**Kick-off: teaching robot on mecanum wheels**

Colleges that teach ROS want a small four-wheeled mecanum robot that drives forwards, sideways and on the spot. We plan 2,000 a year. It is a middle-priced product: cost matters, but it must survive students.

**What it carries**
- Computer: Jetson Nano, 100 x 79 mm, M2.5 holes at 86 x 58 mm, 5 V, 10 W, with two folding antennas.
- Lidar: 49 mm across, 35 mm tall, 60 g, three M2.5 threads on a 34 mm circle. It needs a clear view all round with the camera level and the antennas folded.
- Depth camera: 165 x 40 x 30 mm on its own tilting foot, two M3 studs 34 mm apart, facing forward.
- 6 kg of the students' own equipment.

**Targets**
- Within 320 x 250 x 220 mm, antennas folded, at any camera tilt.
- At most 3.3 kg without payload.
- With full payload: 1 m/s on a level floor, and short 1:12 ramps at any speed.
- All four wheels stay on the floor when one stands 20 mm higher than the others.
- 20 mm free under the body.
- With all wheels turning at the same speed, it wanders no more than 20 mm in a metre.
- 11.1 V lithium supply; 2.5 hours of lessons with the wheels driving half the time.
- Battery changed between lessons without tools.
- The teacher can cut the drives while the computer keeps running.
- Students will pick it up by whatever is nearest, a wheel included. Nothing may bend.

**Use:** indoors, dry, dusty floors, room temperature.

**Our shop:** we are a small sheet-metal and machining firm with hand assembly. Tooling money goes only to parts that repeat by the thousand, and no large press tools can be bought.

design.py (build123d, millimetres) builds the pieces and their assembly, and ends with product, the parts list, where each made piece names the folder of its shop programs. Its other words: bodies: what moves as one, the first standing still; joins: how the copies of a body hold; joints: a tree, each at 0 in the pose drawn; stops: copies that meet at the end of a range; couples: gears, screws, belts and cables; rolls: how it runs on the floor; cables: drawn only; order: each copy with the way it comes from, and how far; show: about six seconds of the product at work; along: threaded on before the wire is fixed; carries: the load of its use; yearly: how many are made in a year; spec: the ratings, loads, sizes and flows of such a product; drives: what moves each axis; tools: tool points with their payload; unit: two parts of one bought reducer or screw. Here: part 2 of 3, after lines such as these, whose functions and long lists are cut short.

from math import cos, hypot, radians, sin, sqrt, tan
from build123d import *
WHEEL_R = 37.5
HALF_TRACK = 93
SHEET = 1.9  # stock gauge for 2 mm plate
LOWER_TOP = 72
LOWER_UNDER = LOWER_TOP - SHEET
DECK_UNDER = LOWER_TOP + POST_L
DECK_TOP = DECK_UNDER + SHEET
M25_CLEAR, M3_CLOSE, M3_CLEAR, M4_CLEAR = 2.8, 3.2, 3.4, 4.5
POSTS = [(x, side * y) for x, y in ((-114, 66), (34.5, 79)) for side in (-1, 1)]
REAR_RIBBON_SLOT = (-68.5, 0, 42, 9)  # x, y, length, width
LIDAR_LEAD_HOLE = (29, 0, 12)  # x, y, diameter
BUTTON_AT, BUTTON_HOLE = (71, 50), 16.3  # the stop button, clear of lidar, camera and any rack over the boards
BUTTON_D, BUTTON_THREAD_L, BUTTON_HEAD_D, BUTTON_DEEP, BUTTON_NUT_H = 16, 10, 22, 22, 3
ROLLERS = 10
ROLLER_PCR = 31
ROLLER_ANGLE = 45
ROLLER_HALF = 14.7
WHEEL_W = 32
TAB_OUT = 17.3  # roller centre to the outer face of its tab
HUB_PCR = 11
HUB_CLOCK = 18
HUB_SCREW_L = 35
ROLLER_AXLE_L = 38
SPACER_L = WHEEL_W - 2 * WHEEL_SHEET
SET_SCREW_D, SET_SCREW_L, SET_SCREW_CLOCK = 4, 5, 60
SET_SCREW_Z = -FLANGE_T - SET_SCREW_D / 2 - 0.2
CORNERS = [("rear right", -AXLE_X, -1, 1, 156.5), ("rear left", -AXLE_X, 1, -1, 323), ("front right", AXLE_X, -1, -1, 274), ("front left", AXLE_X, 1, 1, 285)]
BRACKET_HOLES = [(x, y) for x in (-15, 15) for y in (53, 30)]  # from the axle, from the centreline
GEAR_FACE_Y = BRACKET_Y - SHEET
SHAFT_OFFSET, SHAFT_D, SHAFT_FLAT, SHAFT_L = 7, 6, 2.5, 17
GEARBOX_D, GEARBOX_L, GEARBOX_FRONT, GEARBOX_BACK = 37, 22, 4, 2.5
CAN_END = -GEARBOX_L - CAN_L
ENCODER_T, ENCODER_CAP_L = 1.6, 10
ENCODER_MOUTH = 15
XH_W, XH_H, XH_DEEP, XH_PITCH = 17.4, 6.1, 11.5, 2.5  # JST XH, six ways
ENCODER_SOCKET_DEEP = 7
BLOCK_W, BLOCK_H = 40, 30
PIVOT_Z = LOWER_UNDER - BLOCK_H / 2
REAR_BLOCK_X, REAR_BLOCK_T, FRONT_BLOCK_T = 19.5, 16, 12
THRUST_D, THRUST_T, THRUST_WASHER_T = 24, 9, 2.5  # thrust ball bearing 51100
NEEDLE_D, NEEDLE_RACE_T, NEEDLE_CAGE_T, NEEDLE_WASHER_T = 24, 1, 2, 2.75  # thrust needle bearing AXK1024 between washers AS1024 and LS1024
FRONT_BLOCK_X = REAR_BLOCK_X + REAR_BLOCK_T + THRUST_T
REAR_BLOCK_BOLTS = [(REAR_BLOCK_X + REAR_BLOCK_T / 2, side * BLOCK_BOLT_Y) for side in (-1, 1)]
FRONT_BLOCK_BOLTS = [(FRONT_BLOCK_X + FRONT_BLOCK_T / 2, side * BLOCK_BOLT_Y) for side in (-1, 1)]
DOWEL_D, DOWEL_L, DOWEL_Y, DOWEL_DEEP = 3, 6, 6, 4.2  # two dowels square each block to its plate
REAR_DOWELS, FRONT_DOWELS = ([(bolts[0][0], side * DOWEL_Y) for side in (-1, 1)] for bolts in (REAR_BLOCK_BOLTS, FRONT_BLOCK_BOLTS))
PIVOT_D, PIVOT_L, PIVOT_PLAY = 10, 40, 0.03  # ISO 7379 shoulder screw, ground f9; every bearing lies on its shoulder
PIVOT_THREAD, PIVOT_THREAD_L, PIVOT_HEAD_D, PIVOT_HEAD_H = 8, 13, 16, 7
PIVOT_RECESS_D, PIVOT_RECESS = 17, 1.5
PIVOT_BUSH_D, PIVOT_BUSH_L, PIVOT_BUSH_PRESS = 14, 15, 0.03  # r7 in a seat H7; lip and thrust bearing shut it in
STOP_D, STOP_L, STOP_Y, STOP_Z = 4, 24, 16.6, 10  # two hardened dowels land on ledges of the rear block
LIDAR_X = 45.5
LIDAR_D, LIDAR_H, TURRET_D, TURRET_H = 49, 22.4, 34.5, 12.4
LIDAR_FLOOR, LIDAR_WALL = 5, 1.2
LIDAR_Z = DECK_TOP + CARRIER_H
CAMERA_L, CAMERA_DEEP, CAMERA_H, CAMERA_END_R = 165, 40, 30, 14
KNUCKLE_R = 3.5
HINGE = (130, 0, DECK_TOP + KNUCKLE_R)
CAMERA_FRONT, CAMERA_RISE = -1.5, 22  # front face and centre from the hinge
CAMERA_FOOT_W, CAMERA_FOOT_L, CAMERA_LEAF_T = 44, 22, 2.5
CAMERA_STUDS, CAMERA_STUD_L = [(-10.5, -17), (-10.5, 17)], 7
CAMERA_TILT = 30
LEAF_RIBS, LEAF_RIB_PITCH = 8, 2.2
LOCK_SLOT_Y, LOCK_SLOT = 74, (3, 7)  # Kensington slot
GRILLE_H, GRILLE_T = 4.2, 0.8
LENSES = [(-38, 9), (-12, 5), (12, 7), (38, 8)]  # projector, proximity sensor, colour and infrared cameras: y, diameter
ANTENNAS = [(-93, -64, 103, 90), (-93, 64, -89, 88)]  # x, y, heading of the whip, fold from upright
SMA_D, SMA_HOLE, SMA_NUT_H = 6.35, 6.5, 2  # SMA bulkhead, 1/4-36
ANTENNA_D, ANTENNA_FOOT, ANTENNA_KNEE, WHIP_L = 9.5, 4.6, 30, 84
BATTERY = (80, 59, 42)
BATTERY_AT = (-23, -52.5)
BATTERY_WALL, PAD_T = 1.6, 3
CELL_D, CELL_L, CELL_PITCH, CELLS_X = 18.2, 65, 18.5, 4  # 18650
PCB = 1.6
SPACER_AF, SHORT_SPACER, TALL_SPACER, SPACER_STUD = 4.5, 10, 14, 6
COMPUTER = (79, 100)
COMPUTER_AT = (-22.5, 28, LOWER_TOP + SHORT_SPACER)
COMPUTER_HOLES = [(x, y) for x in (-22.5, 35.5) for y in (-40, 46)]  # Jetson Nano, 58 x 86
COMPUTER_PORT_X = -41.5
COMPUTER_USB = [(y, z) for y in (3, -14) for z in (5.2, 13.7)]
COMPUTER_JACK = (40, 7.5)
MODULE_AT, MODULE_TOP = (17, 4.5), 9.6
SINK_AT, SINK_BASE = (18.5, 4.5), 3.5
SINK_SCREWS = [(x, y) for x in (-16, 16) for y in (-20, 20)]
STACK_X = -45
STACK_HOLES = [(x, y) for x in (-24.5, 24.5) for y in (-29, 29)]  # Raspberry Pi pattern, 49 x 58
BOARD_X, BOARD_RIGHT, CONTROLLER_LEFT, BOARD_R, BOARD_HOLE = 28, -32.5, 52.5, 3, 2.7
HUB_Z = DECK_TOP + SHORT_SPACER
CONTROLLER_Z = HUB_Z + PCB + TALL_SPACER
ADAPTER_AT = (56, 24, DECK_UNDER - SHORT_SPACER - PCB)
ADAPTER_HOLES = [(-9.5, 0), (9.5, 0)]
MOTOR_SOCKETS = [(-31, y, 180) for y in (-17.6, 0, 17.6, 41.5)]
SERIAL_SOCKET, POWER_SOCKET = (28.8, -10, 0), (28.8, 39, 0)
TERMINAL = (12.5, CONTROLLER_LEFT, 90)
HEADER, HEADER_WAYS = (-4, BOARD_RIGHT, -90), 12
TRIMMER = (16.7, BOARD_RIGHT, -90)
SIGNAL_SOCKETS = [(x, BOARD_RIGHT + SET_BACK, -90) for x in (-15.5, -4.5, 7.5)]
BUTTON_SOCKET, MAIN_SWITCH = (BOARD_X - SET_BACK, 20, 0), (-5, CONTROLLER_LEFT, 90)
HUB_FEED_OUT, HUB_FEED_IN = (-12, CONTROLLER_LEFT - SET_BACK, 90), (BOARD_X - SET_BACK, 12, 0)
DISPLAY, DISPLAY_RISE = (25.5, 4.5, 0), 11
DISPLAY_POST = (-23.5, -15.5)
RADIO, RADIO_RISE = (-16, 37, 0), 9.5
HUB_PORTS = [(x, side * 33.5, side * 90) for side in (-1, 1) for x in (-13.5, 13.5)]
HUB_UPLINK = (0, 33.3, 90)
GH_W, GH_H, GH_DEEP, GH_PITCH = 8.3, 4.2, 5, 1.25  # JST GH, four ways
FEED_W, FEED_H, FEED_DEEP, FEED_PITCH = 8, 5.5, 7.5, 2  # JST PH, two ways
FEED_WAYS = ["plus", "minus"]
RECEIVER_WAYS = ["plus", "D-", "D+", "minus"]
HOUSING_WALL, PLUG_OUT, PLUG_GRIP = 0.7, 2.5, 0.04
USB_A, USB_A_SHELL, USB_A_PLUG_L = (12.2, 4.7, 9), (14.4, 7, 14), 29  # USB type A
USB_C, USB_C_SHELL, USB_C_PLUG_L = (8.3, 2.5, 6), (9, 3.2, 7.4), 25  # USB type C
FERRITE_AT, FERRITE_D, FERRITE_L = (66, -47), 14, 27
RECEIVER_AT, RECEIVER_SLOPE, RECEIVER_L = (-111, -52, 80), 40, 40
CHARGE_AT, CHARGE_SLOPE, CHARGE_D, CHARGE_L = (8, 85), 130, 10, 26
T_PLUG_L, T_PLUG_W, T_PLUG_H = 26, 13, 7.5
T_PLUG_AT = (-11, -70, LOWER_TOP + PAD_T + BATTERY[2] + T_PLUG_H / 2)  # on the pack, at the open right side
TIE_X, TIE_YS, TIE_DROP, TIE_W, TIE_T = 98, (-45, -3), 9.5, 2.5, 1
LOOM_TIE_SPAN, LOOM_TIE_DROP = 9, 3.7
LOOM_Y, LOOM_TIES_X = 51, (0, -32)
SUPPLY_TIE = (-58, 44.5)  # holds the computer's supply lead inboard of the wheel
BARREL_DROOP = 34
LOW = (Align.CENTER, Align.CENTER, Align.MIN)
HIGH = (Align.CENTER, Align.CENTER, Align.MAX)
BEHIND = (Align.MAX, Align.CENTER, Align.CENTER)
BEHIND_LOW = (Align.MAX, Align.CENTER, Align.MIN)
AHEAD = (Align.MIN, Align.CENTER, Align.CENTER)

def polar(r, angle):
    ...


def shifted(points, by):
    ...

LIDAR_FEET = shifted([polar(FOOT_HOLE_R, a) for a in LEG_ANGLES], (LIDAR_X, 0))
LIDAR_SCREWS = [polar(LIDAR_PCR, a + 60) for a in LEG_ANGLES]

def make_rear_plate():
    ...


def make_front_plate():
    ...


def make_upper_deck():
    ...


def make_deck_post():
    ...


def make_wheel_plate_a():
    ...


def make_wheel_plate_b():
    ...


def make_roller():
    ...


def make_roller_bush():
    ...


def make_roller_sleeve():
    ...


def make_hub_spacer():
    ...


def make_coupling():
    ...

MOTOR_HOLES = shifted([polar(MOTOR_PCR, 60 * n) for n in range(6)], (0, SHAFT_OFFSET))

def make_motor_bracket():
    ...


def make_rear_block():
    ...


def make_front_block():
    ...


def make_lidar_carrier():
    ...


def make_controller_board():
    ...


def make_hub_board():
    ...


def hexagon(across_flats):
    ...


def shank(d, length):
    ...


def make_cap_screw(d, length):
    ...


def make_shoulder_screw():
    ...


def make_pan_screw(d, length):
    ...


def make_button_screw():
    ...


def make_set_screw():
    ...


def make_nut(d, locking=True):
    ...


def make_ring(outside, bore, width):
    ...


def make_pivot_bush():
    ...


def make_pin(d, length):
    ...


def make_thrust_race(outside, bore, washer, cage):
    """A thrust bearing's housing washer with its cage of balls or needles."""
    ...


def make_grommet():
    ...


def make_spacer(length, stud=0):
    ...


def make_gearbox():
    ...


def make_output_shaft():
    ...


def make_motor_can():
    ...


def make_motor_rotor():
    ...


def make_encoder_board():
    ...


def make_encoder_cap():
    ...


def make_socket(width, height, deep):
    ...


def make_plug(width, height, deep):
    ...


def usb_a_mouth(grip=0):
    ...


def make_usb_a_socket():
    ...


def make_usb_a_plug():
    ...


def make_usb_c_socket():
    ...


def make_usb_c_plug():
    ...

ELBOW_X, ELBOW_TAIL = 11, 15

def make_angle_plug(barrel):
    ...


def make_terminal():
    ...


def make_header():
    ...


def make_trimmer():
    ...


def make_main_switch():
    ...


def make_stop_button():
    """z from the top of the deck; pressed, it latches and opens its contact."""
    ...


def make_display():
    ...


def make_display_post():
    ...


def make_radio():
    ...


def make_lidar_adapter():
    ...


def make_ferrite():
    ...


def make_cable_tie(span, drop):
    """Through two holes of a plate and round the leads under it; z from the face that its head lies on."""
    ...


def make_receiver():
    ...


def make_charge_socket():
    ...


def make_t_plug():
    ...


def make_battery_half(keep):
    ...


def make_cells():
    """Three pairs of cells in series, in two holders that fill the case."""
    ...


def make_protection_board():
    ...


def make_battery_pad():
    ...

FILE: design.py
# ================================================================ computer
def make_computer_carrier():
    with BuildPart() as carrier:
        with BuildSketch():
            RectangleRounded(*COMPUTER, 3)
            with Locations(*COMPUTER_HOLES):
                Circle(BOARD_HOLE / 2, mode=Mode.SUBTRACT)
        extrude(amount=PCB)
        with Locations((*MODULE_AT, MODULE_TOP)):
            Box(45, 70, 1.2, align=HIGH)  # module
        with Locations((MODULE_AT[0] - 22, MODULE_AT[1], PCB)):
            Box(6.5, 74, MODULE_TOP, align=LOW)  # its socket
        with Locations((MODULE_AT[0] + 19, MODULE_AT[1] - 30, PCB), (MODULE_AT[0] + 19, MODULE_AT[1] + 30, PCB)):
            Cylinder(2.2, MODULE_TOP - PCB, align=LOW)
        with Locations(*[(x, y, MODULE_TOP) for x, y in shifted(SINK_SCREWS, SINK_AT)]):
            Cylinder(2.4, 4.5, align=HIGH)  # nuts of the heat sink's back plate
            Cylinder(1.25, 4.5, align=HIGH, mode=Mode.SUBTRACT)  # M2.5
        with Locations((5, -45, PCB)):
            Box(51, 5, 8.5, align=LOW)  # 40-pin header
        with Locations((-15, 5, PCB)):
            Box(12, 22, 2.5, align=LOW)  # wireless card
        with Locations((8, 46.5, PCB), (25, 46.5, PCB)):
            Box(9, 4, 4.5, align=LOW)  # camera sockets
    return carrier.part


def make_computer_ports():
    with BuildPart() as ports:
        with Locations((COMPUTER_PORT_X + 3, 0, PCB)):
            Box(6, 92, 1, align=(Align.MIN, Align.CENTER, Align.MIN))
        # power, display, two USB stacks, Ethernet, micro USB: y, width, height, depth
        for y, wide, high, deep in ((COMPUTER_JACK[0], 10, 10.5, 12), (22.5, 18, 17, 15), (3, 14.6, 16, 15), (-14, 14.6, 16, 15), (-30.5, 16, 13.5, 15), (-44, 7.6, 2.8, 6)):
            with Locations((COMPUTER_PORT_X, y, PCB)):
                Box(deep, wide, high, align=(Align.MIN, Align.CENTER, Align.MIN))
        with Locations(*[Pos(COMPUTER_PORT_X, y, z) * Rot(0, 0, 180) for y, z in COMPUTER_USB]):
            add(usb_a_mouth(), mode=Mode.SUBTRACT)
        with BuildSketch(Plane.YZ.offset(COMPUTER_PORT_X)):
            with Locations(COMPUTER_JACK):
                Circle(2.75)
            with Locations((22.5, 6), (22.5, 14)):
                Rectangle(15, 4.8)
            with Locations((-30.5, 8.5)):
                Rectangle(12, 9)
        extrude(amount=9, mode=Mode.SUBTRACT)
    return ports.part


def make_heat_sink():
    with BuildPart() as sink:
        Box(39, 59, SINK_BASE, align=LOW)
        with GridLocations(1, 5.75, 1, 11):
            Box(39, 1.5, 17, align=LOW)
        with Locations(*[(x, y, SINK_BASE) for x, y in SINK_SCREWS]):
            Box(7, 8, 17, align=LOW, mode=Mode.SUBTRACT)
            Hole(M25_CLEAR / 2)
    return sink.part


# ================================================================ lidar
def make_lidar_base():
    with BuildPart() as base:
        Cylinder(LIDAR_D / 2 - LIDAR_WALL, LIDAR_FLOOR, align=LOW)
        Cylinder(9, 12, align=LOW)  # stator of the scan motor
        Cylinder(2, 20, align=LOW)
        with Locations(*LIDAR_SCREWS):
            Hole(1.25)  # M2.5
    return base.part


def make_lidar_hood():
    with BuildPart() as hood:
        Cylinder(LIDAR_D / 2, LIDAR_H, align=LOW)
        Cylinder(TURRET_D / 2, LIDAR_H + TURRET_H, align=LOW)
        rims = hood.edges().filter_by(GeomType.CIRCLE)
        fillet([rims.sort_by(Axis.Z)[-1], rims.group_by(SortBy.RADIUS)[-1].sort_by(Axis.Z)[-1]], 1.5)
        Cylinder(LIDAR_D / 2 - LIDAR_WALL, LIDAR_H - LIDAR_WALL, align=LOW, mode=Mode.SUBTRACT)
        Cylinder(TURRET_D / 2 - LIDAR_WALL, LIDAR_H + TURRET_H - LIDAR_WALL, align=LOW, mode=Mode.SUBTRACT)
        with Locations((-LIDAR_D / 2, 0, 3)):
            Box(4, 8, 3.6, mode=Mode.SUBTRACT)  # lead outlet
    return hood.part


def make_lidar_head():
    with BuildPart() as head:
        with Locations((0, 0, 7)):
            Cylinder(12, 8, align=LOW)  # rotor bell
            Cylinder(9.4, 5.1, align=LOW, mode=Mode.SUBTRACT)
        with Locations((0, 0, 15)):
            Cylinder(20, 1.6, align=LOW)
            Box(20, 20, 17, align=LOW)  # rangefinder
        with Locations(*[Pos(10, side * 5, 27.5) * Rot(0, 90, 0) for side in (-1, 1)]):
            Cylinder(3.8, 2.5, align=LOW)  # its two lenses
        Cylinder(2.03, 20.1, align=LOW, mode=Mode.SUBTRACT)
    return head.part


# ================================================================ depth camera: about its hinge
def camera_section(inset=0):
    with BuildSketch() as section:
        with Locations((0, CAMERA_RISE)):
            RectangleRounded(CAMERA_L - 2 * inset, CAMERA_H - 2 * inset, CAMERA_END_R - inset)
    return section.sketch


def camera_layer(inset, x, thickness):
    with BuildPart() as layer:
        with BuildSketch(Plane.YZ.offset(x)):
            add(camera_section(inset))
        extrude(amount=-thickness)
    return layer.part


CAMERA_BACK = CAMERA_FRONT - CAMERA_DEEP
CAMERA_LEAD = (CAMERA_BACK - 6, 0, CAMERA_RISE - 3)


def make_camera_body():
    underside = CAMERA_RISE - CAMERA_H / 2
    with BuildPart() as body:
        add(camera_layer(0, CAMERA_FRONT, CAMERA_DEEP))
        fillet(body.edges().group_by(Axis.X)[0] + body.edges().group_by(Axis.X)[-1], 0.7)
        add(camera_layer(2, CAMERA_FRONT, CAMERA_DEEP - 3), mode=Mode.SUBTRACT)
        add(camera_layer(1.6, CAMERA_BACK + 0.6, 0.6), mode=Mode.SUBTRACT)  # sunk back panel
        with BuildSketch(Plane.YZ.offset(CAMERA_BACK)):
            with Locations((52, CAMERA_RISE)):
                Circle(0.6)
                with PolarLocations(2.3, 6):
                    Circle(0.6)
                with PolarLocations(4.5, 12):
                    Circle(0.6)
            with Locations((LOCK_SLOT_Y, CAMERA_RISE)):
                RectangleRounded(*LOCK_SLOT, 1)
        extrude(amount=3, mode=Mode.SUBTRACT)  # vent and lock slot
        with Locations(*[(CAMERA_FRONT - CAMERA_DEEP / 2, side * CAMERA_L / 2, CAMERA_RISE) for side in (-1, 1)]):
            Box(CAMERA_DEEP - 1.6, 2 * GRILLE_T, GRILLE_H, mode=Mode.SUBTRACT)
        with BuildSketch(Plane.YZ.offset(CAMERA_BACK + 1)):
            with Locations(CAMERA_LEAD[1:]):
                Circle(3.2)
        extrude(amount=CAMERA_LEAD[0] - CAMERA_BACK - 1)  # strain relief
        with Locations(Pos(*CAMERA_LEAD) * Rot(0, 90, 0) * Pos(0, 0, 1.6)):
            add(make_ring(7, 5, 0.9), mode=Mode.SUBTRACT)  # its flexing groove
        with Locations((-CAMERA_FOOT_L / 2, 0, underside + 0.5)):
            Box(CAMERA_FOOT_L - 5, CAMERA_FOOT_W - 10, 3, align=HIGH)  # neck
        with BuildSketch(Plane.XY.offset(0.6)):
            with Locations((-CAMERA_FOOT_L / 2 + 0.5, 0)):
                RectangleRounded(CAMERA_FOOT_L - 1, CAMERA_FOOT_W, 2)
        extrude(amount=underside - 2.6)
        with Locations(Rot(90, 0, 0)):
            Cylinder(KNUCKLE_R + 0.2, CAMERA_FOOT_W + 1, mode=Mode.SUBTRACT)
            Cylinder(KNUCKLE_R - 0.2, 27.6)
        with Locations((-2, 0, 1)):
            Box(4, 27.6, 4, align=LOW)
        heel = (KNUCKLE_R - 0.6 * cos(radians(CAMERA_TILT))) / sin(radians(CAMERA_TILT))
        Box(heel, 12, 1.2, align=AHEAD)  # meets the deck at full tilt
        with Locations((-CAMERA_FOOT_L + 4, 0, CAMERA_LEAF_T - KNUCKLE_R)):
            Box(4, 20, 2, align=LOW)  # rests on the leaf when level
        with Locations(Rot(90, 0, 0)):
            Hole(1.5)
    return body.part


def make_camera_foot():
    with BuildPart() as foot:
        with Locations((0, 0, -KNUCKLE_R)):
            Box(CAMERA_FOOT_L + 1, CAMERA_FOOT_W, CAMERA_LEAF_T, align=BEHIND_LOW)
        with Locations((-(CAMERA_FOOT_L + KNUCKLE_R + 1) / 2, 0, -KNUCKLE_R)):
            with GridLocations(LEAF_RIB_PITCH, CAMERA_FOOT_W, LEAF_RIBS, 2):
                Box(LEAF_RIB_PITCH / 2, 1, CAMERA_LEAF_T, align=LOW)  # ribs
        with Locations(Rot(90, 0, 0)):
            Cylinder(KNUCKLE_R, CAMERA_FOOT_W)
        Box(2 * KNUCKLE_R + 1, 28, 2 * KNUCKLE_R, mode=Mode.SUBTRACT)
        with Locations(Rot(90, 0, 0)):
            Cylinder(1.5, CAMERA_FOOT_W)
            with Locations((0, 0, -CAMERA_FOOT_W / 2), (0, 0, CAMERA_FOOT_W / 2)):
                Cylinder(2, 2, mode=Mode.SUBTRACT)
        with Locations(*[(x, y, -KNUCKLE_R) for x, y in CAMERA_STUDS]):
            add(shank(3, CAMERA_STUD_L))
    return foot.part


def make_camera_window():
    with BuildPart() as window:
        add(camera_layer(2, CAMERA_FRONT - 0.3, 1.5))
        with BuildSketch(Plane.YZ.offset(CAMERA_FRONT)):
            for y, d in LENSES:
                with Locations((y, CAMERA_RISE)):
                    Circle(d / 2 + 1)
        extrude(amount=-2, mode=Mode.SUBTRACT)
    return window.part


def make_camera_optics():
    with BuildPart() as optics:
        with Locations((CAMERA_FRONT - 16, 0, CAMERA_RISE)):
            Box(3, 130, CAMERA_H - 4, align=BEHIND)
        with BuildSketch(Plane.YZ.offset(CAMERA_FRONT - 16)):
            for y, d in LENSES:
                with Locations((y, CAMERA_RISE)):
                    Circle(d / 2 + 1)
        extrude(amount=15)
    return optics.part


def make_camera_grille():
    with BuildPart() as grille:
        with BuildSketch():
            Rectangle(CAMERA_DEEP - 1.6, GRILLE_H)
            with GridLocations(2.6, 2.3, 14, 2):
                Circle(0.45, mode=Mode.SUBTRACT)
            with GridLocations(2.6, 1, 13, 1):
                Circle(0.45, mode=Mode.SUBTRACT)
        extrude(amount=-GRILLE_T)
    return grille.part


# ================================================================ antenna: z from the top of the deck
def make_bulkhead():
    with BuildPart() as jack:
        with BuildSketch(Plane.XY.offset(-SHEET)):
            hexagon(8)
        extrude(amount=-2.4)
        with Locations((0, 0, -SHEET)):
            Cylinder(SMA_D / 2, 11, align=LOW)
            Cylinder(1.8, 8, align=HIGH)
    return jack.part


def make_antenna_base():
    with BuildPart() as base:
        with Locations((0, 0, ANTENNA_FOOT)):
            Cylinder(ANTENNA_D / 2, ANTENNA_KNEE - ANTENNA_FOOT - 5.5, align=LOW)
            Cylinder(ANTENNA_D / 2 + 0.4, 7.5, align=LOW)
            with PolarLocations(ANTENNA_D / 2 + 0.6, 12):
                Cylinder(0.55, 7.5, align=LOW, mode=Mode.SUBTRACT)
            Cylinder(SMA_D / 2, 6, align=LOW, mode=Mode.SUBTRACT)
        with Locations((0, 0, ANTENNA_KNEE)):
            Box(7, 3.6, 6, align=HIGH)
            with Locations(Rot(90, 0, 0)):
                Cylinder(3.5, 3.6)
                Cylinder(1, 8)
    return base.part


def make_antenna_whip():
    """About its knee, z along the whip."""
    with BuildPart() as whip:
        Cone(5, 3.8, WHIP_L, align=LOW)
        fillet(whip.edges().sort_by(Axis.Z)[-1], 3)
        Sphere(5, rotation=(0, 90, 0))
        with Locations((0, 0, 4)):
            Box(12, 3.7, 10, align=HIGH, mode=Mode.SUBTRACT)
        with Locations(Rot(90, 0, 0)):
            Hole(1)
    return whip.part


# ================================================================ places
def axle(k):
    """On a wheel's axis at the centreline: z outward, y up."""
    _, x, side, _, _ = CORNERS[k]
    return Pos(x, 0, WHEEL_R) * Rot(0, 0, 90 + 90 * side) * Rot(90, 0, 0)


def gear_face(k):
    return axle(k) * Pos(0, 0, GEAR_FACE_Y)


def motor_tail(k):
    """On the motor's axis at its tail, x toward the middle of the robot."""
    _, x, side, _, _ = CORNERS[k]
    return gear_face(k) * Pos(0, SHAFT_OFFSET, CAN_END) * Rot(0, 0, 0 if x * side > 0 else 180)


def encoder_socket(k):
    return motor_tail(k) * Pos(ENCODER_MOUTH, 0, -ENCODER_T) * Rot(180, 0, 0)


def wheel(k):
    return axle(k) * Pos(0, 0, HALF_TRACK) * Rot(0, 0, CORNERS[k][4])


def hub(k):
    """The wheel's centre, x toward the hub screw that leaves the set screw lowest."""
    places = [wheel(k) * Rot(0, 0, HUB_CLOCK * CORNERS[k][3] + 120 * n) for n in range(3)]
    return min(places, key=lambda place: (place * Pos(*polar(1, SET_SCREW_CLOCK))).position.Z)


def side_plates(k):
    clock = HUB_CLOCK * CORNERS[k][3]
    seat = Pos(0, 0, SPACER_L / 2)
    return [wheel(k) * seat, wheel(k) * Rot(0, 0, clock) * Rot(180, 0, 0) * Rot(0, 0, -clock) * seat]


def roller(k, n):
    """z along the roller toward the outer plate, x away from the wheel's axis."""
    return wheel(k) * Rot(0, 0, n * 360 / ROLLERS) * Pos(ROLLER_PCR, 0, 0) * Rot(-ROLLER_ANGLE * CORNERS[k][3], 0, 0)


def coupling(k):
    return hub(k) * Pos(0, 0, -WHEEL_W / 2)


def set_screw(k):
    return coupling(k) * Rot(0, 0, SET_SCREW_CLOCK) * Pos(SHAFT_FLAT + SET_SCREW_L, 0, SET_SCREW_Z) * Rot(0, 90, 0)


def pivot(x):
    """On the pendulum's axis: z forward, y up."""
    return Location(Plane((x, 0, PIVOT_Z), (0, 1, 0), (1, 0, 0)))


def on_board(z, part, under=False):
    x, y, facing = part
    return Pos(STACK_X + x, y, z + (0 if under else PCB)) * Rot(0, 0, facing) * Rot(180 * under, 0, 0)


def antenna(k):
    x, y, heading, _ = ANTENNAS[k]
    return Pos(x, y, DECK_TOP) * Rot(0, 0, heading)


def whip(k):
    return antenna(k) * Pos(0, 0, ANTENNA_KNEE) * Rot(0, ANTENNAS[k][3], 0)


def at(place, x=0, y=0, z=0):
    return tuple((place * Pos(x, y, z)).position)


def way(place, x=0, y=0, z=0):
    return tuple((place * Pos(x, y, z)).position - place.position)


FLIP = Rot(180, 0, 0)
WHEELS = range(len(CORNERS))
ALL_ROLLERS = [(k, n) for k in WHEELS for n in range(ROLLERS)]
BRACKET_BOLTS = [(x + dx, side * y) for _, x, side, _, _ in CORNERS for dx, y in BRACKET_HOLES]
BLOCK_BOLTS = REAR_BLOCK_BOLTS + FRONT_BLOCK_BOLTS
THRUST_X, NEEDLE_X = REAR_BLOCK_X + REAR_BLOCK_T, REAR_BLOCK_X - NEEDLE_RACE_T - NEEDLE_CAGE_T - NEEDLE_WASHER_T
BATTERY_PLACE = Pos(*BATTERY_AT, LOWER_TOP + PAD_T)
COMPUTER_PLACE, ADAPTER_PLACE, CAMERA_PLACE, LIDAR_PLACE = Pos(*COMPUTER_AT), Pos(*ADAPTER_AT), Pos(*HINGE), Pos(LIDAR_X, 0, LIDAR_Z)
COMPUTER_POSTS, STACK_POSTS, ADAPTER_POSTS = shifted(COMPUTER_HOLES, COMPUTER_AT), shifted(STACK_HOLES, (STACK_X, 0)), shifted(ADAPTER_HOLES, ADAPTER_AT)
MOTOR_PLUGS = [on_board(CONTROLLER_Z, socket) for socket in MOTOR_SOCKETS]
FEED_PLUGS = [on_board(CONTROLLER_Z, HUB_FEED_OUT, under=True), on_board(HUB_Z, HUB_FEED_IN)]
SIGNAL_PLUGS = [on_board(CONTROLLER_Z, SIGNAL_SOCKETS[2], under=True), ADAPTER_PLACE * Pos(0, -10, 0) * Rot(0, 0, -90) * FLIP, on_board(CONTROLLER_Z, BUTTON_SOCKET)]
USB_C_SOCKETS = [on_board(CONTROLLER_Z, SERIAL_SOCKET), on_board(HUB_Z, HUB_UPLINK), on_board(CONTROLLER_Z, POWER_SOCKET)]
USB_C_MOUTH = Pos(0, 0, USB_C_SHELL[1] / 2)
USB_C_PLUGS = [USB_C_SOCKETS[0] * USB_C_MOUTH, USB_C_SOCKETS[1] * USB_C_MOUTH, ADAPTER_PLACE * Pos(0, 10.8, PCB) * Rot(0, 0, 90) * USB_C_MOUTH]
POWER_PLUG = USB_C_SOCKETS[2] * USB_C_MOUTH
COMPUTER_PLUGS = [COMPUTER_PLACE * Pos(COMPUTER_PORT_X, y, z) * Rot(0, 0, 180) for y, z in COMPUTER_USB]
USB_A_PLUGS = [on_board(HUB_Z, HUB_PORTS[2]) * Pos(0, 0, USB_A_SHELL[1] / 2), COMPUTER_PLUGS[0], COMPUTER_PLUGS[3]]
BARREL_PLUG = COMPUTER_PLACE * Pos(COMPUTER_PORT_X, *COMPUTER_JACK) * Rot(0, 0, 180) * Rot(-BARREL_DROOP, 0, 0)
FERRITE_PLACE = Pos(*FERRITE_AT, DECK_TOP + FERRITE_D / 2) * Rot(0, 90, 0)
RECEIVER_PLACE = Pos(*RECEIVER_AT) * Rot(0, -RECEIVER_SLOPE, 0)
CHARGE_PLACE = Pos(CHARGE_AT[0], BATTERY_AT[1] - BATTERY[1] / 2 - CHARGE_D / 2, CHARGE_AT[1]) * Rot(0, 90 - CHARGE_SLOPE, 0)

if __name__ == "__main__":
    plate_a, plate_b, tread, bush = make_wheel_plate_a(), make_wheel_plate_b(), make_roller(), make_roller_bush()
    hub_spacer, flange, bracket, post = make_hub_spacer(), make_coupling(), make_motor_bracket(), make_deck_post()
    roller_axle, roller_nut, hub_screw = make_cap_screw(2, ROLLER_AXLE_L), make_nut(2), make_cap_screw(2.5, HUB_SCREW_L)
    grub, motor_screw, m3_nut = make_set_screw(), make_button_screw(), make_nut(3)
    m3x8, m3x10, m25x6 = make_pan_screw(3, 8), make_pan_screw(3, 10), make_pan_screw(2.5, 6)
    block_bolt, block_nut, stop_pin, dowel = make_cap_screw(4, 40), make_nut(4), make_pin(STOP_D, STOP_L), make_pin(DOWEL_D, DOWEL_L)
    sleeve, loom_tie = make_roller_sleeve(), make_cable_tie(LOOM_TIE_SPAN, LOOM_TIE_DROP)
    gearbox, output_shaft, can, rotor = make_gearbox(), make_output_shaft(), make_motor_can(), make_motor_rotor()
    encoder, encoder_cap, encoder_plug = make_encoder_board(), make_encoder_cap(), make_plug(XH_W, XH_H, ENCODER_SOCKET_DEEP)
    short_spacer, tall_spacer, grille = make_spacer(SHORT_SPACER), make_spacer(TALL_SPACER, SPACER_STUD), make_camera_grille()
    motor_socket, motor_plug = make_socket(XH_W, XH_H, XH_DEEP), make_plug(XH_W, XH_H, XH_DEEP)
    signal_socket, signal_plug = make_socket(GH_W, GH_H, GH_DEEP), make_plug(GH_W, GH_H, GH_DEEP)
    feed_socket, feed_plug = make_socket(FEED_W, FEED_H, FEED_DEEP), make_plug(FEED_W, FEED_H, FEED_DEEP)
    usb_a_socket, usb_a_plug, usb_c_socket, usb_c_plug = make_usb_a_socket(), make_usb_a_plug(), make_usb_c_socket(), make_usb_c_plug()
    bulkhead, sma_nut, antenna_base, antenna_whip = make_bulkhead(), make_nut(SMA_D, locking=False), make_antenna_base(), make_antenna_whip()
    assembly = Compound(children=[
        Pos(0, 0, LOWER_UNDER) * make_rear_plate(),  # Rear plate-1
        Pos(0, 0, LOWER_UNDER) * make_front_plate(),  # Front plate-1
        Pos(0, 0, DECK_UNDER) * make_upper_deck(),  # Upper deck-1
        *[Pos(x, y, LOWER_TOP) * post for x, y in POSTS],  # Deck post
        *[Pos(x, y, LOWER_UNDER) * FLIP * m3x8 for x, y in POSTS],  # Post screw
        *[Pos(x, y, DECK_TOP) * m3x8 for x, y in POSTS],  # Post screw
        pivot(REAR_BLOCK_X) * make_rear_block(),  # Rear block-1
        pivot(FRONT_BLOCK_X) * make_front_block(),  # Front block-1
        *[Pos(x, y, LOWER_TOP) * block_bolt for x, y in BLOCK_BOLTS],  # Block bolt
        *[Pos(x, y, LOWER_UNDER - BLOCK_H) * FLIP * block_nut for x, y in BLOCK_BOLTS],  # Block nut
        *[Pos(x, y, LOWER_UNDER - DOWEL_DEEP) * dowel for x, y in REAR_DOWELS + FRONT_DOWELS],  # Block dowel
        pivot(THRUST_X - PIVOT_BUSH_L) * make_pivot_bush(),  # Pivot bush-1
        pivot(THRUST_X) * make_thrust_race(THRUST_D, PIVOT_D + 1, THRUST_WASHER_T, THRUST_T - 2 * THRUST_WASHER_T),  # Thrust bearing race-1
        pivot(FRONT_BLOCK_X - THRUST_WASHER_T) * make_ring(THRUST_D, PIVOT_D, THRUST_WASHER_T),  # Thrust bearing washer-1
        pivot(REAR_BLOCK_X) * FLIP * make_thrust_race(NEEDLE_D, PIVOT_D + 0.1, NEEDLE_RACE_T, NEEDLE_CAGE_T),  # Needle bearing race-1
        pivot(NEEDLE_X) * make_ring(NEEDLE_D, PIVOT_D + 0.05, NEEDLE_WASHER_T),  # Needle bearing washer-1
        pivot(FRONT_BLOCK_X + FRONT_BLOCK_T - PIVOT_RECESS) * make_shoulder_screw(),  # Pivot bolt-1
        pivot(NEEDLE_X) * FLIP * make_nut(PIVOT_THREAD),  # Pivot nut-1
        *[pivot(FRONT_BLOCK_X + FRONT_BLOCK_T - STOP_L) * Pos(side * STOP_Y, STOP_Z) * stop_pin for side in (-1, 1)],  # Stop pin
        *[gear_face(k) * bracket for k in WHEELS],  # Motor bracket
        *[Pos(x, y, LOWER_TOP) * m3x10 for x, y in BRACKET_BOLTS],  # Bracket screw
        *[Pos(x, y, LOWER_UNDER - SHEET) * FLIP * m3_nut for x, y in BRACKET_BOLTS],  # Bracket nut
        *[gear_face(k) * gearbox for k in WHEELS],  # Gearbox
        *[coupling(k) * Pos(0, 0, GEAR_FACE_Y - HALF_TRACK + WHEEL_W / 2) * Rot(0, 0, SET_SCREW_CLOCK) * output_shaft for k in WHEELS],  # Output shaft
        *[motor_tail(k) * can for k in WHEELS],  # Motor can
        *[motor_tail(k) * rotor for k in WHEELS],  # Motor rotor
        *[motor_tail(k) * encoder for k in WHEELS],  # Encoder board
        *[motor_tail(k) * encoder_cap for k in WHEELS],  # Encoder cap
        *[encoder_socket(k) * encoder_plug for k in WHEELS],  # Encoder plug
        *[gear_face(k) * Pos(x, y, SHEET) * motor_screw for k in WHEELS for x, y in MOTOR_HOLES],  # Motor screw
        *[coupling(k) * flange for k in WHEELS],  # Coupling
        *[set_screw(k) * grub for k in WHEELS],  # Set screw
        *[place * plate_a for k in WHEELS if CORNERS[k][3] > 0 for place in side_plates(k)],  # Wheel plate A
        *[place * plate_b for k in WHEELS if CORNERS[k][3] < 0 for place in side_plates(k)],  # Wheel plate B
        *[hub(k) * hub_spacer for k in WHEELS],  # Hub spacer
        *[hub(k) * Pos(*polar(HUB_PCR, 120 * n), WHEEL_W / 2) * hub_screw for k in WHEELS for n in range(3)],  # Hub screw
        *[roller(k, n) * tread for k, n in ALL_ROLLERS],  # Roller
        *[roller(k, n) * Rot(end, 0, 0) * Pos(0, 0, ROLLER_HALF) * bush for k, n in ALL_ROLLERS for end in (0, 180)],  # Roller bush

        *[roller(k, n) * sleeve for k, n in ALL_ROLLERS],  # Roller sleeve
        *[roller(k, n) * FLIP * Pos(0, 0, TAB_OUT) * roller_axle for k, n in ALL_ROLLERS],  # Roller axle
        *[roller(k, n) * Pos(0, 0, TAB_OUT) * Rot(0, 0, 30) * roller_nut for k, n in ALL_ROLLERS],  # Roller nut
        Pos(*BATTERY_AT, LOWER_TOP) * make_battery_pad(),  # Battery pad-1
        BATTERY_PLACE * make_battery_half(Keep.BOTTOM),  # Battery case-1
        BATTERY_PLACE * make_battery_half(Keep.TOP),  # Battery lid-1
        BATTERY_PLACE * Pos(CELLS_X, 0, BATTERY[2] / 2) * make_cells(),  # Battery cells-1
        BATTERY_PLACE * Pos(CELLS_X - CELL_L / 2, 0, BATTERY[2] / 2) * make_protection_board(),  # Battery protection board-1
        CHARGE_PLACE * make_charge_socket(),  # Charge socket-1
        Pos(*T_PLUG_AT) * make_t_plug(),  # Battery plug-1
        *[Pos(x, y, LOWER_TOP) * short_spacer for x, y in COMPUTER_POSTS],  # Short spacer
        *[Pos(x, y, DECK_TOP) * short_spacer for x, y in STACK_POSTS],  # Short spacer
        *[Pos(x, y, DECK_UNDER - SHORT_SPACER) * short_spacer for x, y in ADAPTER_POSTS],  # Short spacer
        *[Pos(x, y, HUB_Z + PCB) * tall_spacer for x, y in STACK_POSTS],  # Tall spacer
        *[Pos(x, y, LOWER_UNDER) * FLIP * m25x6 for x, y in COMPUTER_POSTS],  # Board screw
        *[Pos(x, y, COMPUTER_AT[2] + PCB) * m25x6 for x, y in COMPUTER_POSTS],  # Board screw
        *[Pos(x, y, DECK_UNDER) * FLIP * m25x6 for x, y in STACK_POSTS],  # Board screw
        *[Pos(x, y, CONTROLLER_Z + PCB) * m25x6 for x, y in STACK_POSTS],  # Board screw
        *[Pos(x, y, DECK_TOP) * m25x6 for x, y in ADAPTER_POSTS],  # Board screw
        *[Pos(x, y, ADAPTER_AT[2]) * FLIP * m25x6 for x, y in ADAPTER_POSTS],  # Board screw
        COMPUTER_PLACE * make_computer_carrier(),  # Computer board-1
        COMPUTER_PLACE * make_computer_ports(),  # Computer ports-1
        COMPUTER_PLACE * Pos(*SINK_AT, MODULE_TOP) * make_heat_sink(),  # Computer heat sink-1
        *[COMPUTER_PLACE * Pos(x, y, MODULE_TOP + SINK_BASE) * m25x6 for x, y in shifted(SINK_SCREWS, SINK_AT)],  # Heat sink screw
        Pos(STACK_X, 0, HUB_Z) * make_hub_board(),  # Hub board-1
        Pos(STACK_X, 0, CONTROLLER_Z) * make_controller_board(),  # Controller board-1
        *[place * motor_socket for place in MOTOR_PLUGS],  # Motor socket
        *[place * motor_plug for place in MOTOR_PLUGS],  # Motor plug
        *[on_board(CONTROLLER_Z, part, under=True) * signal_socket for part in SIGNAL_SOCKETS],  # Signal socket
        on_board(CONTROLLER_Z, BUTTON_SOCKET) * signal_socket,  # Signal socket-4
        *[place * signal_plug for place in SIGNAL_PLUGS],  # Signal plug
        *[place * feed_socket for place in FEED_PLUGS],  # Feed socket
        *[place * feed_plug for place in FEED_PLUGS],  # Feed plug
        *[on_board(HUB_Z, part) * usb_a_socket for part in HUB_PORTS],  # USB-A socket
        *[place * usb_c_socket for place in USB_C_SOCKETS],  # USB-C socket
        *[place * usb_a_plug for place in USB_A_PLUGS],  # USB-A plug
        *[place * usb_c_plug for place in USB_C_PLUGS],  # USB-C plug
        COMPUTER_PLUGS[1] * usb_a_plug,  # Camera plug-1
        POWER_PLUG * make_angle_plug(barrel=False),  # Power plug-1
        BARREL_PLUG * make_angle_plug(barrel=True),  # Barrel plug-1
        on_board(CONTROLLER_Z, TERMINAL) * make_terminal(),  # Power terminal-1
        on_board(CONTROLLER_Z, HEADER) * make_header(),  # Expansion header-1
        on_board(CONTROLLER_Z, TRIMMER) * make_trimmer(),  # Mode trimmer-1
        on_board(CONTROLLER_Z, MAIN_SWITCH) * make_main_switch(),  # Main switch-1
        on_board(CONTROLLER_Z, DISPLAY) * make_display(),  # Display-1
        on_board(CONTROLLER_Z, DISPLAY) * Pos(*DISPLAY_POST) * make_display_post(),  # Display post-1
        on_board(CONTROLLER_Z, RADIO) * make_radio(),  # Radio module-1
        RECEIVER_PLACE * make_receiver(),  # Gamepad receiver-1
        Pos(LIDAR_X, 0, DECK_TOP) * make_lidar_carrier(),  # Lidar carrier-1
        *[Pos(x, y, DECK_UNDER) * FLIP * m3x10 for x, y in LIDAR_FEET],  # Carrier screw
        *[Pos(x, y, DECK_TOP + SHEET) * m3_nut for x, y in LIDAR_FEET],  # Carrier nut
        Pos(*LIDAR_LEAD_HOLE[:2], DECK_UNDER) * make_grommet(),  # Grommet-1
        Pos(*BUTTON_AT, DECK_TOP) * make_stop_button(),  # Stop button-1
        Pos(*BUTTON_AT, DECK_UNDER) * FLIP * make_nut(BUTTON_D, locking=False),  # Stop nut-1
        LIDAR_PLACE * make_lidar_base(),  # Lidar base-1
        LIDAR_PLACE * make_lidar_hood(),  # Lidar hood-1
        LIDAR_PLACE * make_lidar_head(),  # Lidar head-1
        *[LIDAR_PLACE * Pos(x, y, -SHEET) * FLIP * m25x6 for x, y in LIDAR_SCREWS],  # Lidar screw
        ADAPTER_PLACE * make_lidar_adapter(),  # Lidar adapter-1
        CAMERA_PLACE * make_camera_foot(),  # Camera foot-1
        CAMERA_PLACE * make_camera_body(),  # Camera body-1
        CAMERA_PLACE * make_camera_window(),  # Camera window-1
        CAMERA_PLACE * make_camera_optics(),  # Camera optics-1
        *[CAMERA_PLACE * Pos(CAMERA_FRONT - CAMERA_DEEP / 2, side * CAMERA_L / 2, CAMERA_RISE) * Rot(-90 * side, 0, 0) * grille for side in (-1, 1)],  # Camera grille
        *[Pos(x, y, DECK_UNDER) * FLIP * m3_nut for x, y in shifted(CAMERA_STUDS, HINGE)],  # Camera nut
        FERRITE_PLACE * make_ferrite(),  # Ferrite-1
        Pos(TIE_X, sum(TIE_YS) / 2, DECK_TOP) * make_cable_tie(TIE_YS[1] - TIE_YS[0], TIE_DROP),  # Cable tie-1
        *[Pos(x, LOOM_Y, DECK_TOP) * loom_tie for x in LOOM_TIES_X],  # Loom tie
        Pos(*SUPPLY_TIE, LOWER_UNDER) * FLIP * loom_tie,  # Loom tie-3
        *[antenna(k) * bulkhead for k in (0, 1)],  # Antenna jack
        *[antenna(k) * sma_nut for k in (0, 1)],  # Antenna nut
        *[antenna(k) * antenna_base for k in (0, 1)],  # Antenna base
        *[whip(k) * antenna_whip for k in (0, 1)],  # Antenna whip
    ])


# ================================================================ product
def named(piece, *numbers):
    return [f"{piece}-{n}" for n in numbers]


def share(piece, k, each):
    """The copies that belong to the k-th wheel, roller or set."""
    return named(piece, *range(k * each + 1, (k + 1) * each + 1))


def plates_of(k):
    hand = CORNERS[k][3]
    return share("Wheel plate A" if hand > 0 else "Wheel plate B", [c[3] for c in CORNERS[:k]].count(hand), 2)


def drive_of(k):
    return [f"{piece}-{k + 1}" for piece in ("Gearbox", "Output shaft", "Motor can", "Motor rotor", "Encoder board", "Encoder cap")]


def carrier_of(k):
    return "pendulum" if CORNERS[k][1] > 0 else "chassis"


def thread(d, pitch, start, end, male=False):
    return {"male": male, "d": d, "pitch": pitch, "from": list(start), "to": list(end)}


def bought(name, finish=None, grams=None, material=None, threads=None):
    return {key: value for key, value in (("bought", name), ("finish", finish), ("grams", grams), ("material", material), ("threads", threads)) if value}


def made(folder, material, finish, threads=None):
    return {"folder": folder, "material": material, "finish": finish, **({"threads": threads} if threads else {})}


def lead(d, finish, corners, first=()):
    """A cable that rounds the given corners; first: the bodies that its first points ride on."""
    corners = [Vector(corner) for corner in corners]
    legs = list(zip(corners, corners[1:]))
    points = [corners[0], *[(a + b) / 2 for a, b in legs[1:-1]], corners[-1]]
    bodies = [*first, *["chassis"] * len(points)]
    return {"d": d, "finish": finish, "through": [[body, list(point), list((b - a).normalized())] for body, point, (a, b) in zip(bodies, points, legs)]}


def out_of(plug, x, run, y=0, z=0):
    """Where a lead leaves its plug, and its first corner."""
    return [at(plug, x, y, z), at(plug, x + run, y, z)]


CORE_D = 1.4  # 24 AWG
RIBBON_SOCKET = [0, 2, 1, 3]
RIBBON_LANES = [(REAR_RIBBON_SLOT[0] + dx, y) for dx in (-2, 2) for y in (-14, -3)]


def ribbon(k):
    """Six cores side by side from a motor's encoder to the controller, each to the same way of both plugs."""
    _, x, side, _, _ = CORNERS[k]
    plug = MOTOR_PLUGS[RIBBON_SOCKET[k]]
    (lane_x, lane_y), plug_y, plug_z = RIBBON_LANES[k], plug.position.Y, plug.position.Z + XH_H / 2
    start_x, start_y, start_z = at(encoder_socket(k), PLUG_OUT, 0, XH_H / 2)
    ways = Vector(way(encoder_socket(k), y=-1))
    flat, upright, fanned = Vector(0, CORE_D, 0), ways * CORE_D, ways * XH_PITCH
    if x > 0:
        below = [((start_x, start_y, start_z), fanned), ((62, start_y, start_z), fanned), ((59, side * 24, 52), upright), ((46, side * 24, 60), upright),
                 ((8, side * 24, 64), upright), ((-30, side * 14, 65), (flat + upright) * 0.7), ((-54, lane_y, 66), flat), ((lane_x, lane_y, 66), flat)]
    else:
        below = [((start_x, start_y, start_z), fanned), ((-56, start_y, start_z), fanned), ((-54, lane_y, 61), flat), ((lane_x, lane_y, 62), flat)]
    above = [((lane_x, lane_y, 78), flat), ((lane_x, lane_y, 106), flat), ((-82, 0.9 * plug_y, 121), flat), ((-101, 0.95 * plug_y, 143), flat),
             ((-86.5, plug_y, plug_z), way(plug, y=-XH_PITCH)), (at(plug, PLUG_OUT, 0, XH_H / 2), way(plug, y=-XH_PITCH))]
    return [lead(CORE_D, "#a9a3c4 plastic", [Vector(point) + Vector(across) * (core - 2.5) for point, across in below + above], ["pendulum"] * 3 * (x > 0)) for core in range(6)]


def battery_leads(colour, side):
    """One core of the pack's lead and of the chassis's. The chassis's lies in a loose loop, so that the T-plug draws out at the right side with the pack."""
    (x, y, z), terminal = T_PLUG_AT, on_board(CONTROLLER_Z, TERMINAL)
    lid, inner = z - T_PLUG_H / 2 + 1.3, BATTERY_AT[1] + BATTERY[1] / 2
    pack = [((x - T_PLUG_L / 2, y, z), (0, 2, 0)), ((-37, y, z), (2, 2, 0)), ((-37, -40, lid), (1, 0, 0)), ((-42, -10, lid), (1, 0, 0)), ((-42, -10, 96), (1, 0, 0)), ((-42, inner, 96), (1, 0, 0))]
    chassis = [((x + T_PLUG_L / 2, y, z), (0, 2, 0)), ((15, y, z), (-1, 2, 0)), ((12, -42, lid), (-1.5, -1, 0)), ((-28, -42, lid), (-1, -1, 0)), ((-28, -14, lid), (-1, 1, 0)),
               ((10, -14, lid), (-1, 1, 0)), ((4, 28, 116), (0, 0, 1.5)), ((-31, 64, 119), (1.5, 0, 0)), ((-33, 64, 138), (2, 0, 0))]
    pack, chassis = ([Vector(point) + Vector(across) * 1.25 * side for point, across in run] for run in (pack, chassis))
    return [lead(2.4, colour, pack), lead(2.4, colour, [*chassis, *out_of(terminal, -5, 18, -2.5 * side, 3.5)[::-1]])]


def feed_lead(pole):
    dy = (FEED_WAYS.index(pole) - 0.5) * FEED_PITCH
    return lead(1.5, CORE_COLOURS[pole], [*out_of(FEED_PLUGS[0], PLUG_OUT, 7, dy, FEED_H / 2), (-41, 60 - dy, 150 + dy), (-22, 45, 149 + dy), (-4 - dy, 28, 148),
                                         *out_of(FEED_PLUGS[1], PLUG_OUT, 9 - dy, dy, FEED_H / 2)[::-1]])


def receiver_core(pole):
    dx = (RECEIVER_WAYS.index(pole) - 1.5) * GH_PITCH
    return lead(1, CORE_COLOURS[pole], [*out_of(SIGNAL_PLUGS[0], PLUG_OUT, 6, dx, GH_H / 2), (-29 - dx, -44, 146), (-27 - dx / 2, -45, 134), (-38, -47, 134), *RECEIVER_LEAD[::-1]])


def in_loom(side):
    """A lead's straight run through the two ties under the deck."""
    first, last = LOOM_TIES_X
    return [(x, LOOM_Y + side * 1.8, DECK_UNDER - LOOM_TIE_DROP / 2) for x in (first + 18, first - 8, last + 8, last - 14)]


def antenna_lead(k, corners, card_y):
    x, y, _, _ = ANTENNAS[k]
    return lead(1.2, "black rubber", [(x, y, DECK_UNDER - 8), (x, y, 104), *corners, (-42, card_y, 104), (-38, card_y, 95), (-38, card_y, COMPUTER_AT[2] + PCB + 2.5)])


RECEIVER_LEAD = [*out_of(RECEIVER_PLACE, RECEIVER_L, 10), (-52, -52, 134)]
WHITE, BLACK, RED = "white plastic", "black rubber", "#c8202a plastic"
CORE_COLOURS = {"plus": RED, "D-": WHITE, "D+": "#1a8a6a plastic", "minus": BLACK}

# Rails. Battery 11.1 V, 6 Ah, 15 A protection -> T-plug -> 16 AWG pair -> terminal -> 15 A fuse -> two transistors back to back,
#   which the main switch turns on; they cut everything and block a reversed pack -> VM, 11.1 V, 13.5 A with every rail at its rating.
#   VM -> a third transistor, which the enable switch turns on -> VDRV, 8.8 A at most -> four DRV8870 bridges (3.6 A peak, each held to 2.2 A by its shunt)
#     -> cores 1 and 6 of each ribbon (3 A plugs) -> motor (0.36 A rated). The controller reads each shunt and stops a motor that stays over its rating.
#   VM -> 5 V, 5 A (first step-down) -> USB-C socket -> black lead -> computer's barrel jack.
#   VM -> 5 V, 3 A (second step-down, loaded to 1 A) -> radio, and a resettable fuse each for the encoders (cores 2 and 5), the gamepad receiver and the header;
#     3.3 V, 0.8 A from it -> STM32F407, inertial sensor, display, CAN.
#   VM -> 2 A fuse on the controller -> red and black feed -> hub board's own 5 V, 3 A step-down -> four USB ports, each behind a resettable fuse.
# Signals. Encoder A and B (cores 3 and 4) -> timers 2 to 5. Controller -> white lead -> hub -> white lead -> computer. Lidar -> adapter -> white lead -> computer.
#   Controller's USART2: PD5 (TX) -> radio's RXD, radio's TXD -> PD6 (RX).
#   Camera -> black lead with ferrite -> computer. Antennas -> coaxial leads -> wireless card. The hub's sockets and the controller's serial socket have ESD clamps.
# The stop button is the enable switch: pressed, it opens and takes the supply off the bridges whatever the firmware does, and the computer runs on. The motors have no brakes.
# The lidar's thin lead has a grommet; the others pass wide slots with tumbled edges. T-plug, charging socket and gamepad receiver hang on their leads.
CABLES = [
    *[core for k in WHEELS for core in ribbon(k)],
    *battery_leads(RED, 1), *battery_leads(BLACK, -1), *map(feed_lead, FEED_WAYS), *map(receiver_core, RECEIVER_WAYS),
    lead(3.6, BLACK, [*RECEIVER_LEAD, (-36, -46.5, 134)]),
    lead(3.4, WHITE, [*out_of(USB_C_PLUGS[0], USB_C_PLUG_L, 4), (24, -9, 151.5), (53, -10.5, 154), (54, 6, 133.5), (14, 6, 134), (-12, 45, 132), (-31, 84, 132), *out_of(USB_A_PLUGS[0], USB_A_PLUG_L, 18)[::-1]]),
    lead(3.4, WHITE, [*out_of(USB_C_PLUGS[1], USB_C_PLUG_L, 15), (-17, 73, 142), (-20, 66, 116), (-48, 56, 112), (-80, 56, 122), (-135, 52, 122), (-135, 33, 87), *out_of(USB_A_PLUGS[1], USB_A_PLUG_L, 8)[::-1][1:]]),
    lead(3.4, WHITE, [*out_of(USB_C_PLUGS[2], USB_C_PLUG_L, 13), (32, 71, 117), *in_loom(1), (-112, 52, 122), *out_of(USB_A_PLUGS[2], USB_A_PLUG_L, 24)[::-1]]),
    lead(3.5, BLACK, [at(POWER_PLUG, ELBOW_X, ELBOW_TAIL), at(POWER_PLUG, ELBOW_X, ELBOW_TAIL + 12), (-9, 69, 140), (-12, 66, 114), (24, 42, 110), (64, 10, 106), (62, 0, 81), (20, 0, 79),
                      (-12, 18, 75), *[(SUPPLY_TIE[0] + dx, SUPPLY_TIE[1], LOWER_TOP + LOOM_TIE_DROP / 2) for dx in (24, 10, -17)], at(BARREL_PLUG, ELBOW_X, ELBOW_TAIL)]),
    lead(3.6, BLACK, [at(CAMERA_PLACE, *CAMERA_LEAD), at(CAMERA_PLACE, CAMERA_LEAD[0] - 12, *CAMERA_LEAD[1:]), (70, -19, 136), (96, -23, 133.5),
                      *[(x, FERRITE_AT[1], FERRITE_PLACE.position.Z) for x in (96, 72, 44, 20)], (20, -47, 112), (44, -45, 113), (84, -41, 123.5), (115, -41, 124), (115, -11, 124.5), (76, -12, 123), (46, -12, 122),
                      (46, -39, 119), (76, -37, 119), (110, -37, 120.5), (110, -9, 120.5), (46, -8, 119.5), *in_loom(-1), (-80, 46, 117), (-118, 51, 114),
                      *out_of(COMPUTER_PLUGS[1], USB_A_PLUG_L, 28)[::-1]], ["camera"]),
    lead(2.2, BLACK, [(LIDAR_X - LIDAR_D / 2 + LIDAR_WALL, 0, LIDAR_Z + 3), (12, 0, LIDAR_Z + 3), (13, 1, 143), (29, 1, 138), (29, 0, 113), *out_of(SIGNAL_PLUGS[1], PLUG_OUT, 14, 0, GH_H / 2)[::-1]]),
    lead(3.4, BLACK, [at(CHARGE_PLACE, z=CHARGE_L), at(CHARGE_PLACE, z=CHARGE_L + 8), (-34, -86, 121), (-48, -56, 120), (-76, -36, 121), (-76, -33, 96), (BATTERY_AT[0] - BATTERY[0] / 2, -33, 96)]),
    lead(2.2, BLACK, [*out_of(SIGNAL_PLUGS[2], PLUG_OUT, 14, 0, GH_H / 2), (23, 49, 152), (23, 49, 117), (47, 51, 108),
                      (*BUTTON_AT, DECK_TOP - BUTTON_DEEP - 13), (*BUTTON_AT, DECK_TOP - BUTTON_DEEP)]),
    antenna_lead(0, [(-92, -36, 111), (-57, -22, 104), (-52, 0, 105)], 26), antenna_lead(1, [(-70, 60, 105)], 40),
]

GEARMOTOR = "MG513 geared DC motor 12 V 4.3 W with 30:1 spur gearbox and encoder"
PACK = "lithium battery pack 11.1 V 6000 mAh with protection board and thermistor"
JETSON = "Jetson Nano 4 GB computer 5 V 10 W with wireless card"
LIDAR = "N10 time-of-flight lidar 5 V 1 W with brushless motor"
CAMERA = "Astra depth camera 5 V 2 W on its friction hinge"
ANTENNA = "folding 2.4 GHz antenna with friction hinge"
OLED = "OLED display module 0.96 inch 3.3 V"
STEEL = "stainless steel"
M25, M3, SMA = (2.5, 0.45), (3, 0.5), (SMA_D, 0.706)

# Hub, set, motor and post screws go in with medium thread locker; all nuts but the antennas' and the stop button's have nylon inserts.
# The pivot nut takes 1.5 N m over its running torque: 1 kN on the thrust bearings, a fourteenth of their static rating.
# A bought unit is drawn with its main parts only, each under the material that most of it has
PIECES = {
    "Rear plate": made("rear_plate", "aluminium 6061-T6", "aluminium"),
    "Front plate": made("front_plate", "aluminium 6061-T6", "aluminium"),
    "Upper deck": made("upper_deck", "aluminium 6061-T6", "aluminium"),
    "Deck post": made("deck_post", "brass C360", "nickel"),
    "Rear block": made("rear_block", "aluminium 6061-T6", "aluminium"),
    "Front block": made("front_block", "aluminium 6061-T6", "aluminium"),
    "Motor bracket": made("motor_bracket", "steel DC01", "black paint"),
    "Coupling": made("coupling", "free-cutting steel 11SMnPb30", "zinc steel"),
    "Wheel plate A": made("wheel_plate_a", "aluminium 5052-H32", "aluminium"),
    "Wheel plate B": made("wheel_plate_b", "aluminium 5052-H32", "aluminium"),
    "Hub spacer": made("hub_spacer", "acetal (POM)", "white plastic"),
    "Roller": made("roller", "TPU", "black rubber"),
    "Roller bush": made("roller_bush", "acetal (POM)", "black plastic"),
    "Roller sleeve": made("roller_sleeve", "stainless steel 304", STEEL),
    "Lidar carrier": made("lidar_carrier", "steel DC01", "black paint"),
    "Controller board": made("controller_board", "FR4", "#17301f plastic"),
    "Hub board": made("hub_board", "FR4", "#1f6b3a plastic"),
    "Post screw": bought("ISO7045 M3x8", STEEL),
    "Bracket screw": bought("ISO7045 M3x10", STEEL),
    "Bracket nut": bought("ISO10511 M3", STEEL),
    "Motor screw": bought("ISO7380 M3x5", STEEL),
    "Set screw": bought(f"ISO4026 M{SET_SCREW_D}x{SET_SCREW_L}"),
    "Hub screw": bought(f"ISO4762 M2.5x{HUB_SCREW_L}", STEEL),
    "Roller axle": bought(f"ISO4762 M2x{ROLLER_AXLE_L}", "nickel"),  # class 12.9
    "Roller nut": bought("ISO10511 M2", STEEL),
    "Block bolt": bought("ISO4762 M4x40", STEEL),
    "Block nut": bought("ISO10511 M4", STEEL),
    "Block dowel": bought(f"ISO2338 {DOWEL_D}x{DOWEL_L}"),
    "Pivot bolt": bought(f"hardened and ground shoulder screw {PIVOT_D}x{PIVOT_L} with M{PIVOT_THREAD} thread, to ISO 7379", "blackened steel", 39, "alloy steel 42CrMo4",
                         [thread(PIVOT_THREAD, 1.25, (0, 0, -PIVOT_L), (0, 0, -PIVOT_L - PIVOT_THREAD_L), True)]),
    "Pivot nut": bought(f"ISO10511 M{PIVOT_THREAD}", "zinc steel"),
    "Stop pin": bought(f"hardened dowel pin {STOP_D}x{STOP_L} to ISO 8734", "steel", 2.4, "bearing steel 100Cr6"),
    "Pivot bush": bought(f"oil-filled sintered bronze bush {PIVOT_D}x{PIVOT_BUSH_D}x{PIVOT_BUSH_L}", "bronze", 7.5, "sintered bronze"),
    "Thrust bearing race": bought("thrust ball bearing 51100", "blackened steel", 12),
    "Thrust bearing washer": bought("thrust ball bearing 51100", "blackened steel", 7),
    "Needle bearing race": bought("thrust needle bearing AXK1024 with washers", "blackened steel", 6),
    "Needle bearing washer": bought("thrust needle bearing AXK1024 with washers", "blackened steel", 8),
    "Board screw": bought("ISO7045 M2.5x6", STEEL),
    "Lidar screw": bought("ISO7045 M2.5x6", "blackened steel"),
    "Heat sink screw": bought("ISO7045 M2.5x6", "blackened steel"),
    "Carrier screw": bought("ISO7045 M3x10", STEEL),
    "Carrier nut": bought("ISO10511 M3", "blackened steel"),
    "Camera nut": bought("ISO10511 M3", "blackened steel"),
    "Short spacer": bought("hexagon spacer M2.5x10, tapped through", "brass", 1.1, "brass", [thread(*M25, (0, 0, 0), (0, 0, SHORT_SPACER))]),
    "Tall spacer": bought("hexagon spacer M2.5x14 with stud", "brass", 2, "brass",
                          [thread(*M25, (0, 0, TALL_SPACER), (0, 0, TALL_SPACER - SPACER_STUD - 1)), thread(*M25, (0, 0, 0), (0, 0, -SPACER_STUD), True)]),
    "Gearbox": bought(GEARMOTOR, "zinc steel", 56, "steel", [thread(*M3, (x, y, 0), (x, y, -GEARBOX_FRONT)) for x, y in MOTOR_HOLES]),
    "Output shaft": bought(GEARMOTOR, "steel", 17, "steel"),
    "Motor can": bought(GEARMOTOR, "zinc steel", 48, "steel"),
    "Motor rotor": bought(GEARMOTOR, "copper", 26, "steel"),
    "Encoder board": bought(GEARMOTOR, "#1f6b3a plastic", 3, "FR4"),
    "Encoder cap": bought(GEARMOTOR, "black plastic", 3, "ABS"),
    "Battery pad": bought("self-adhesive hook-and-loop tape, both halves", "black plastic", 3, "PA6"),
    "Battery case": bought(PACK, "#26272b plastic", 19, "ABS"),
    "Battery lid": bought(PACK, "#26272b plastic", 19, "ABS"),
    "Battery cells": bought(PACK, "#2a62b8 plastic", 285, "steel"),
    "Battery protection board": bought(PACK, "#1f6b3a plastic", 10, "FR4"),
    "Charge socket": bought("inline DC charging socket 5.5x2.1", "black plastic", 4, "PVC"),
    "Battery plug": bought("T-plug and socket 25 A in shrink sleeves", "black plastic", 5, "PA6"),
    "Computer board": bought(JETSON, "#1b261e plastic", 62, "FR4", [thread(*M25, (x, y, MODULE_TOP), (x, y, MODULE_TOP - 4.5)) for x, y in shifted(SINK_SCREWS, SINK_AT)]),
    "Computer ports": bought(JETSON, STEEL, 26, "steel"),
    "Computer heat sink": bought(JETSON, "black paint", 52, "aluminium"),
    "Motor socket": bought("JST XH socket, 6 ways, 3 A", WHITE, 0.9, "PA6"),
    "Motor plug": bought("JST XH plug, 6 ways, 3 A", WHITE, 0.6, "PA6"),
    "Encoder plug": bought("JST XH plug, 6 ways, 3 A", WHITE, 0.6, "PA6"),
    "Signal socket": bought("JST GH socket, 4 ways", "#e6dfc4 plastic", 0.2, "PA6"),
    "Signal plug": bought("JST GH plug, 4 ways", WHITE, 0.1, "PA6"),
    "Feed socket": bought("JST PH socket, 2 ways, 2 A", WHITE, 0.3, "PA6"),
    "Feed plug": bought("JST PH plug, 2 ways, 2 A", WHITE, 0.2, "PA6"),
    "USB-A socket": {**bought("USB type A socket", STEEL, 1.8, "steel"), "inside": "black plastic"},
    "USB-C socket": bought("USB type C socket", STEEL, 0.6, "steel"),
    "USB-A plug": bought("USB type A plug, moulded on its lead", WHITE, 5, "PVC"),
    "USB-C plug": bought("USB type C plug, moulded on its lead", WHITE, 2.5, "PVC"),
    "Camera plug": bought("USB type A plug of the camera lead", "black plastic", 5, "PVC"),
    "Power plug": bought("USB type C angle plug 5 A", "black plastic", 3, "PVC"),
    "Barrel plug": bought("DC angle plug 5.5x2.1 5 A", "black plastic", 4, "PVC"),
    "Power terminal": bought("screw terminal, 2 ways, 5 mm, 16 A", "#1668c4 plastic", 2, "PA6"),
    "Expansion header": bought("angled socket header 2x12, 2.54 mm", "black plastic", 2, "PBT-GF30"),
    "Mode trimmer": bought("trimmer 10k, side adjust", "#1668c4 plastic", 0.5, "PBT-GF30"),
    "Main switch": bought("angled slide switch 0.3 A", "black plastic", 0.6, "PA6"),
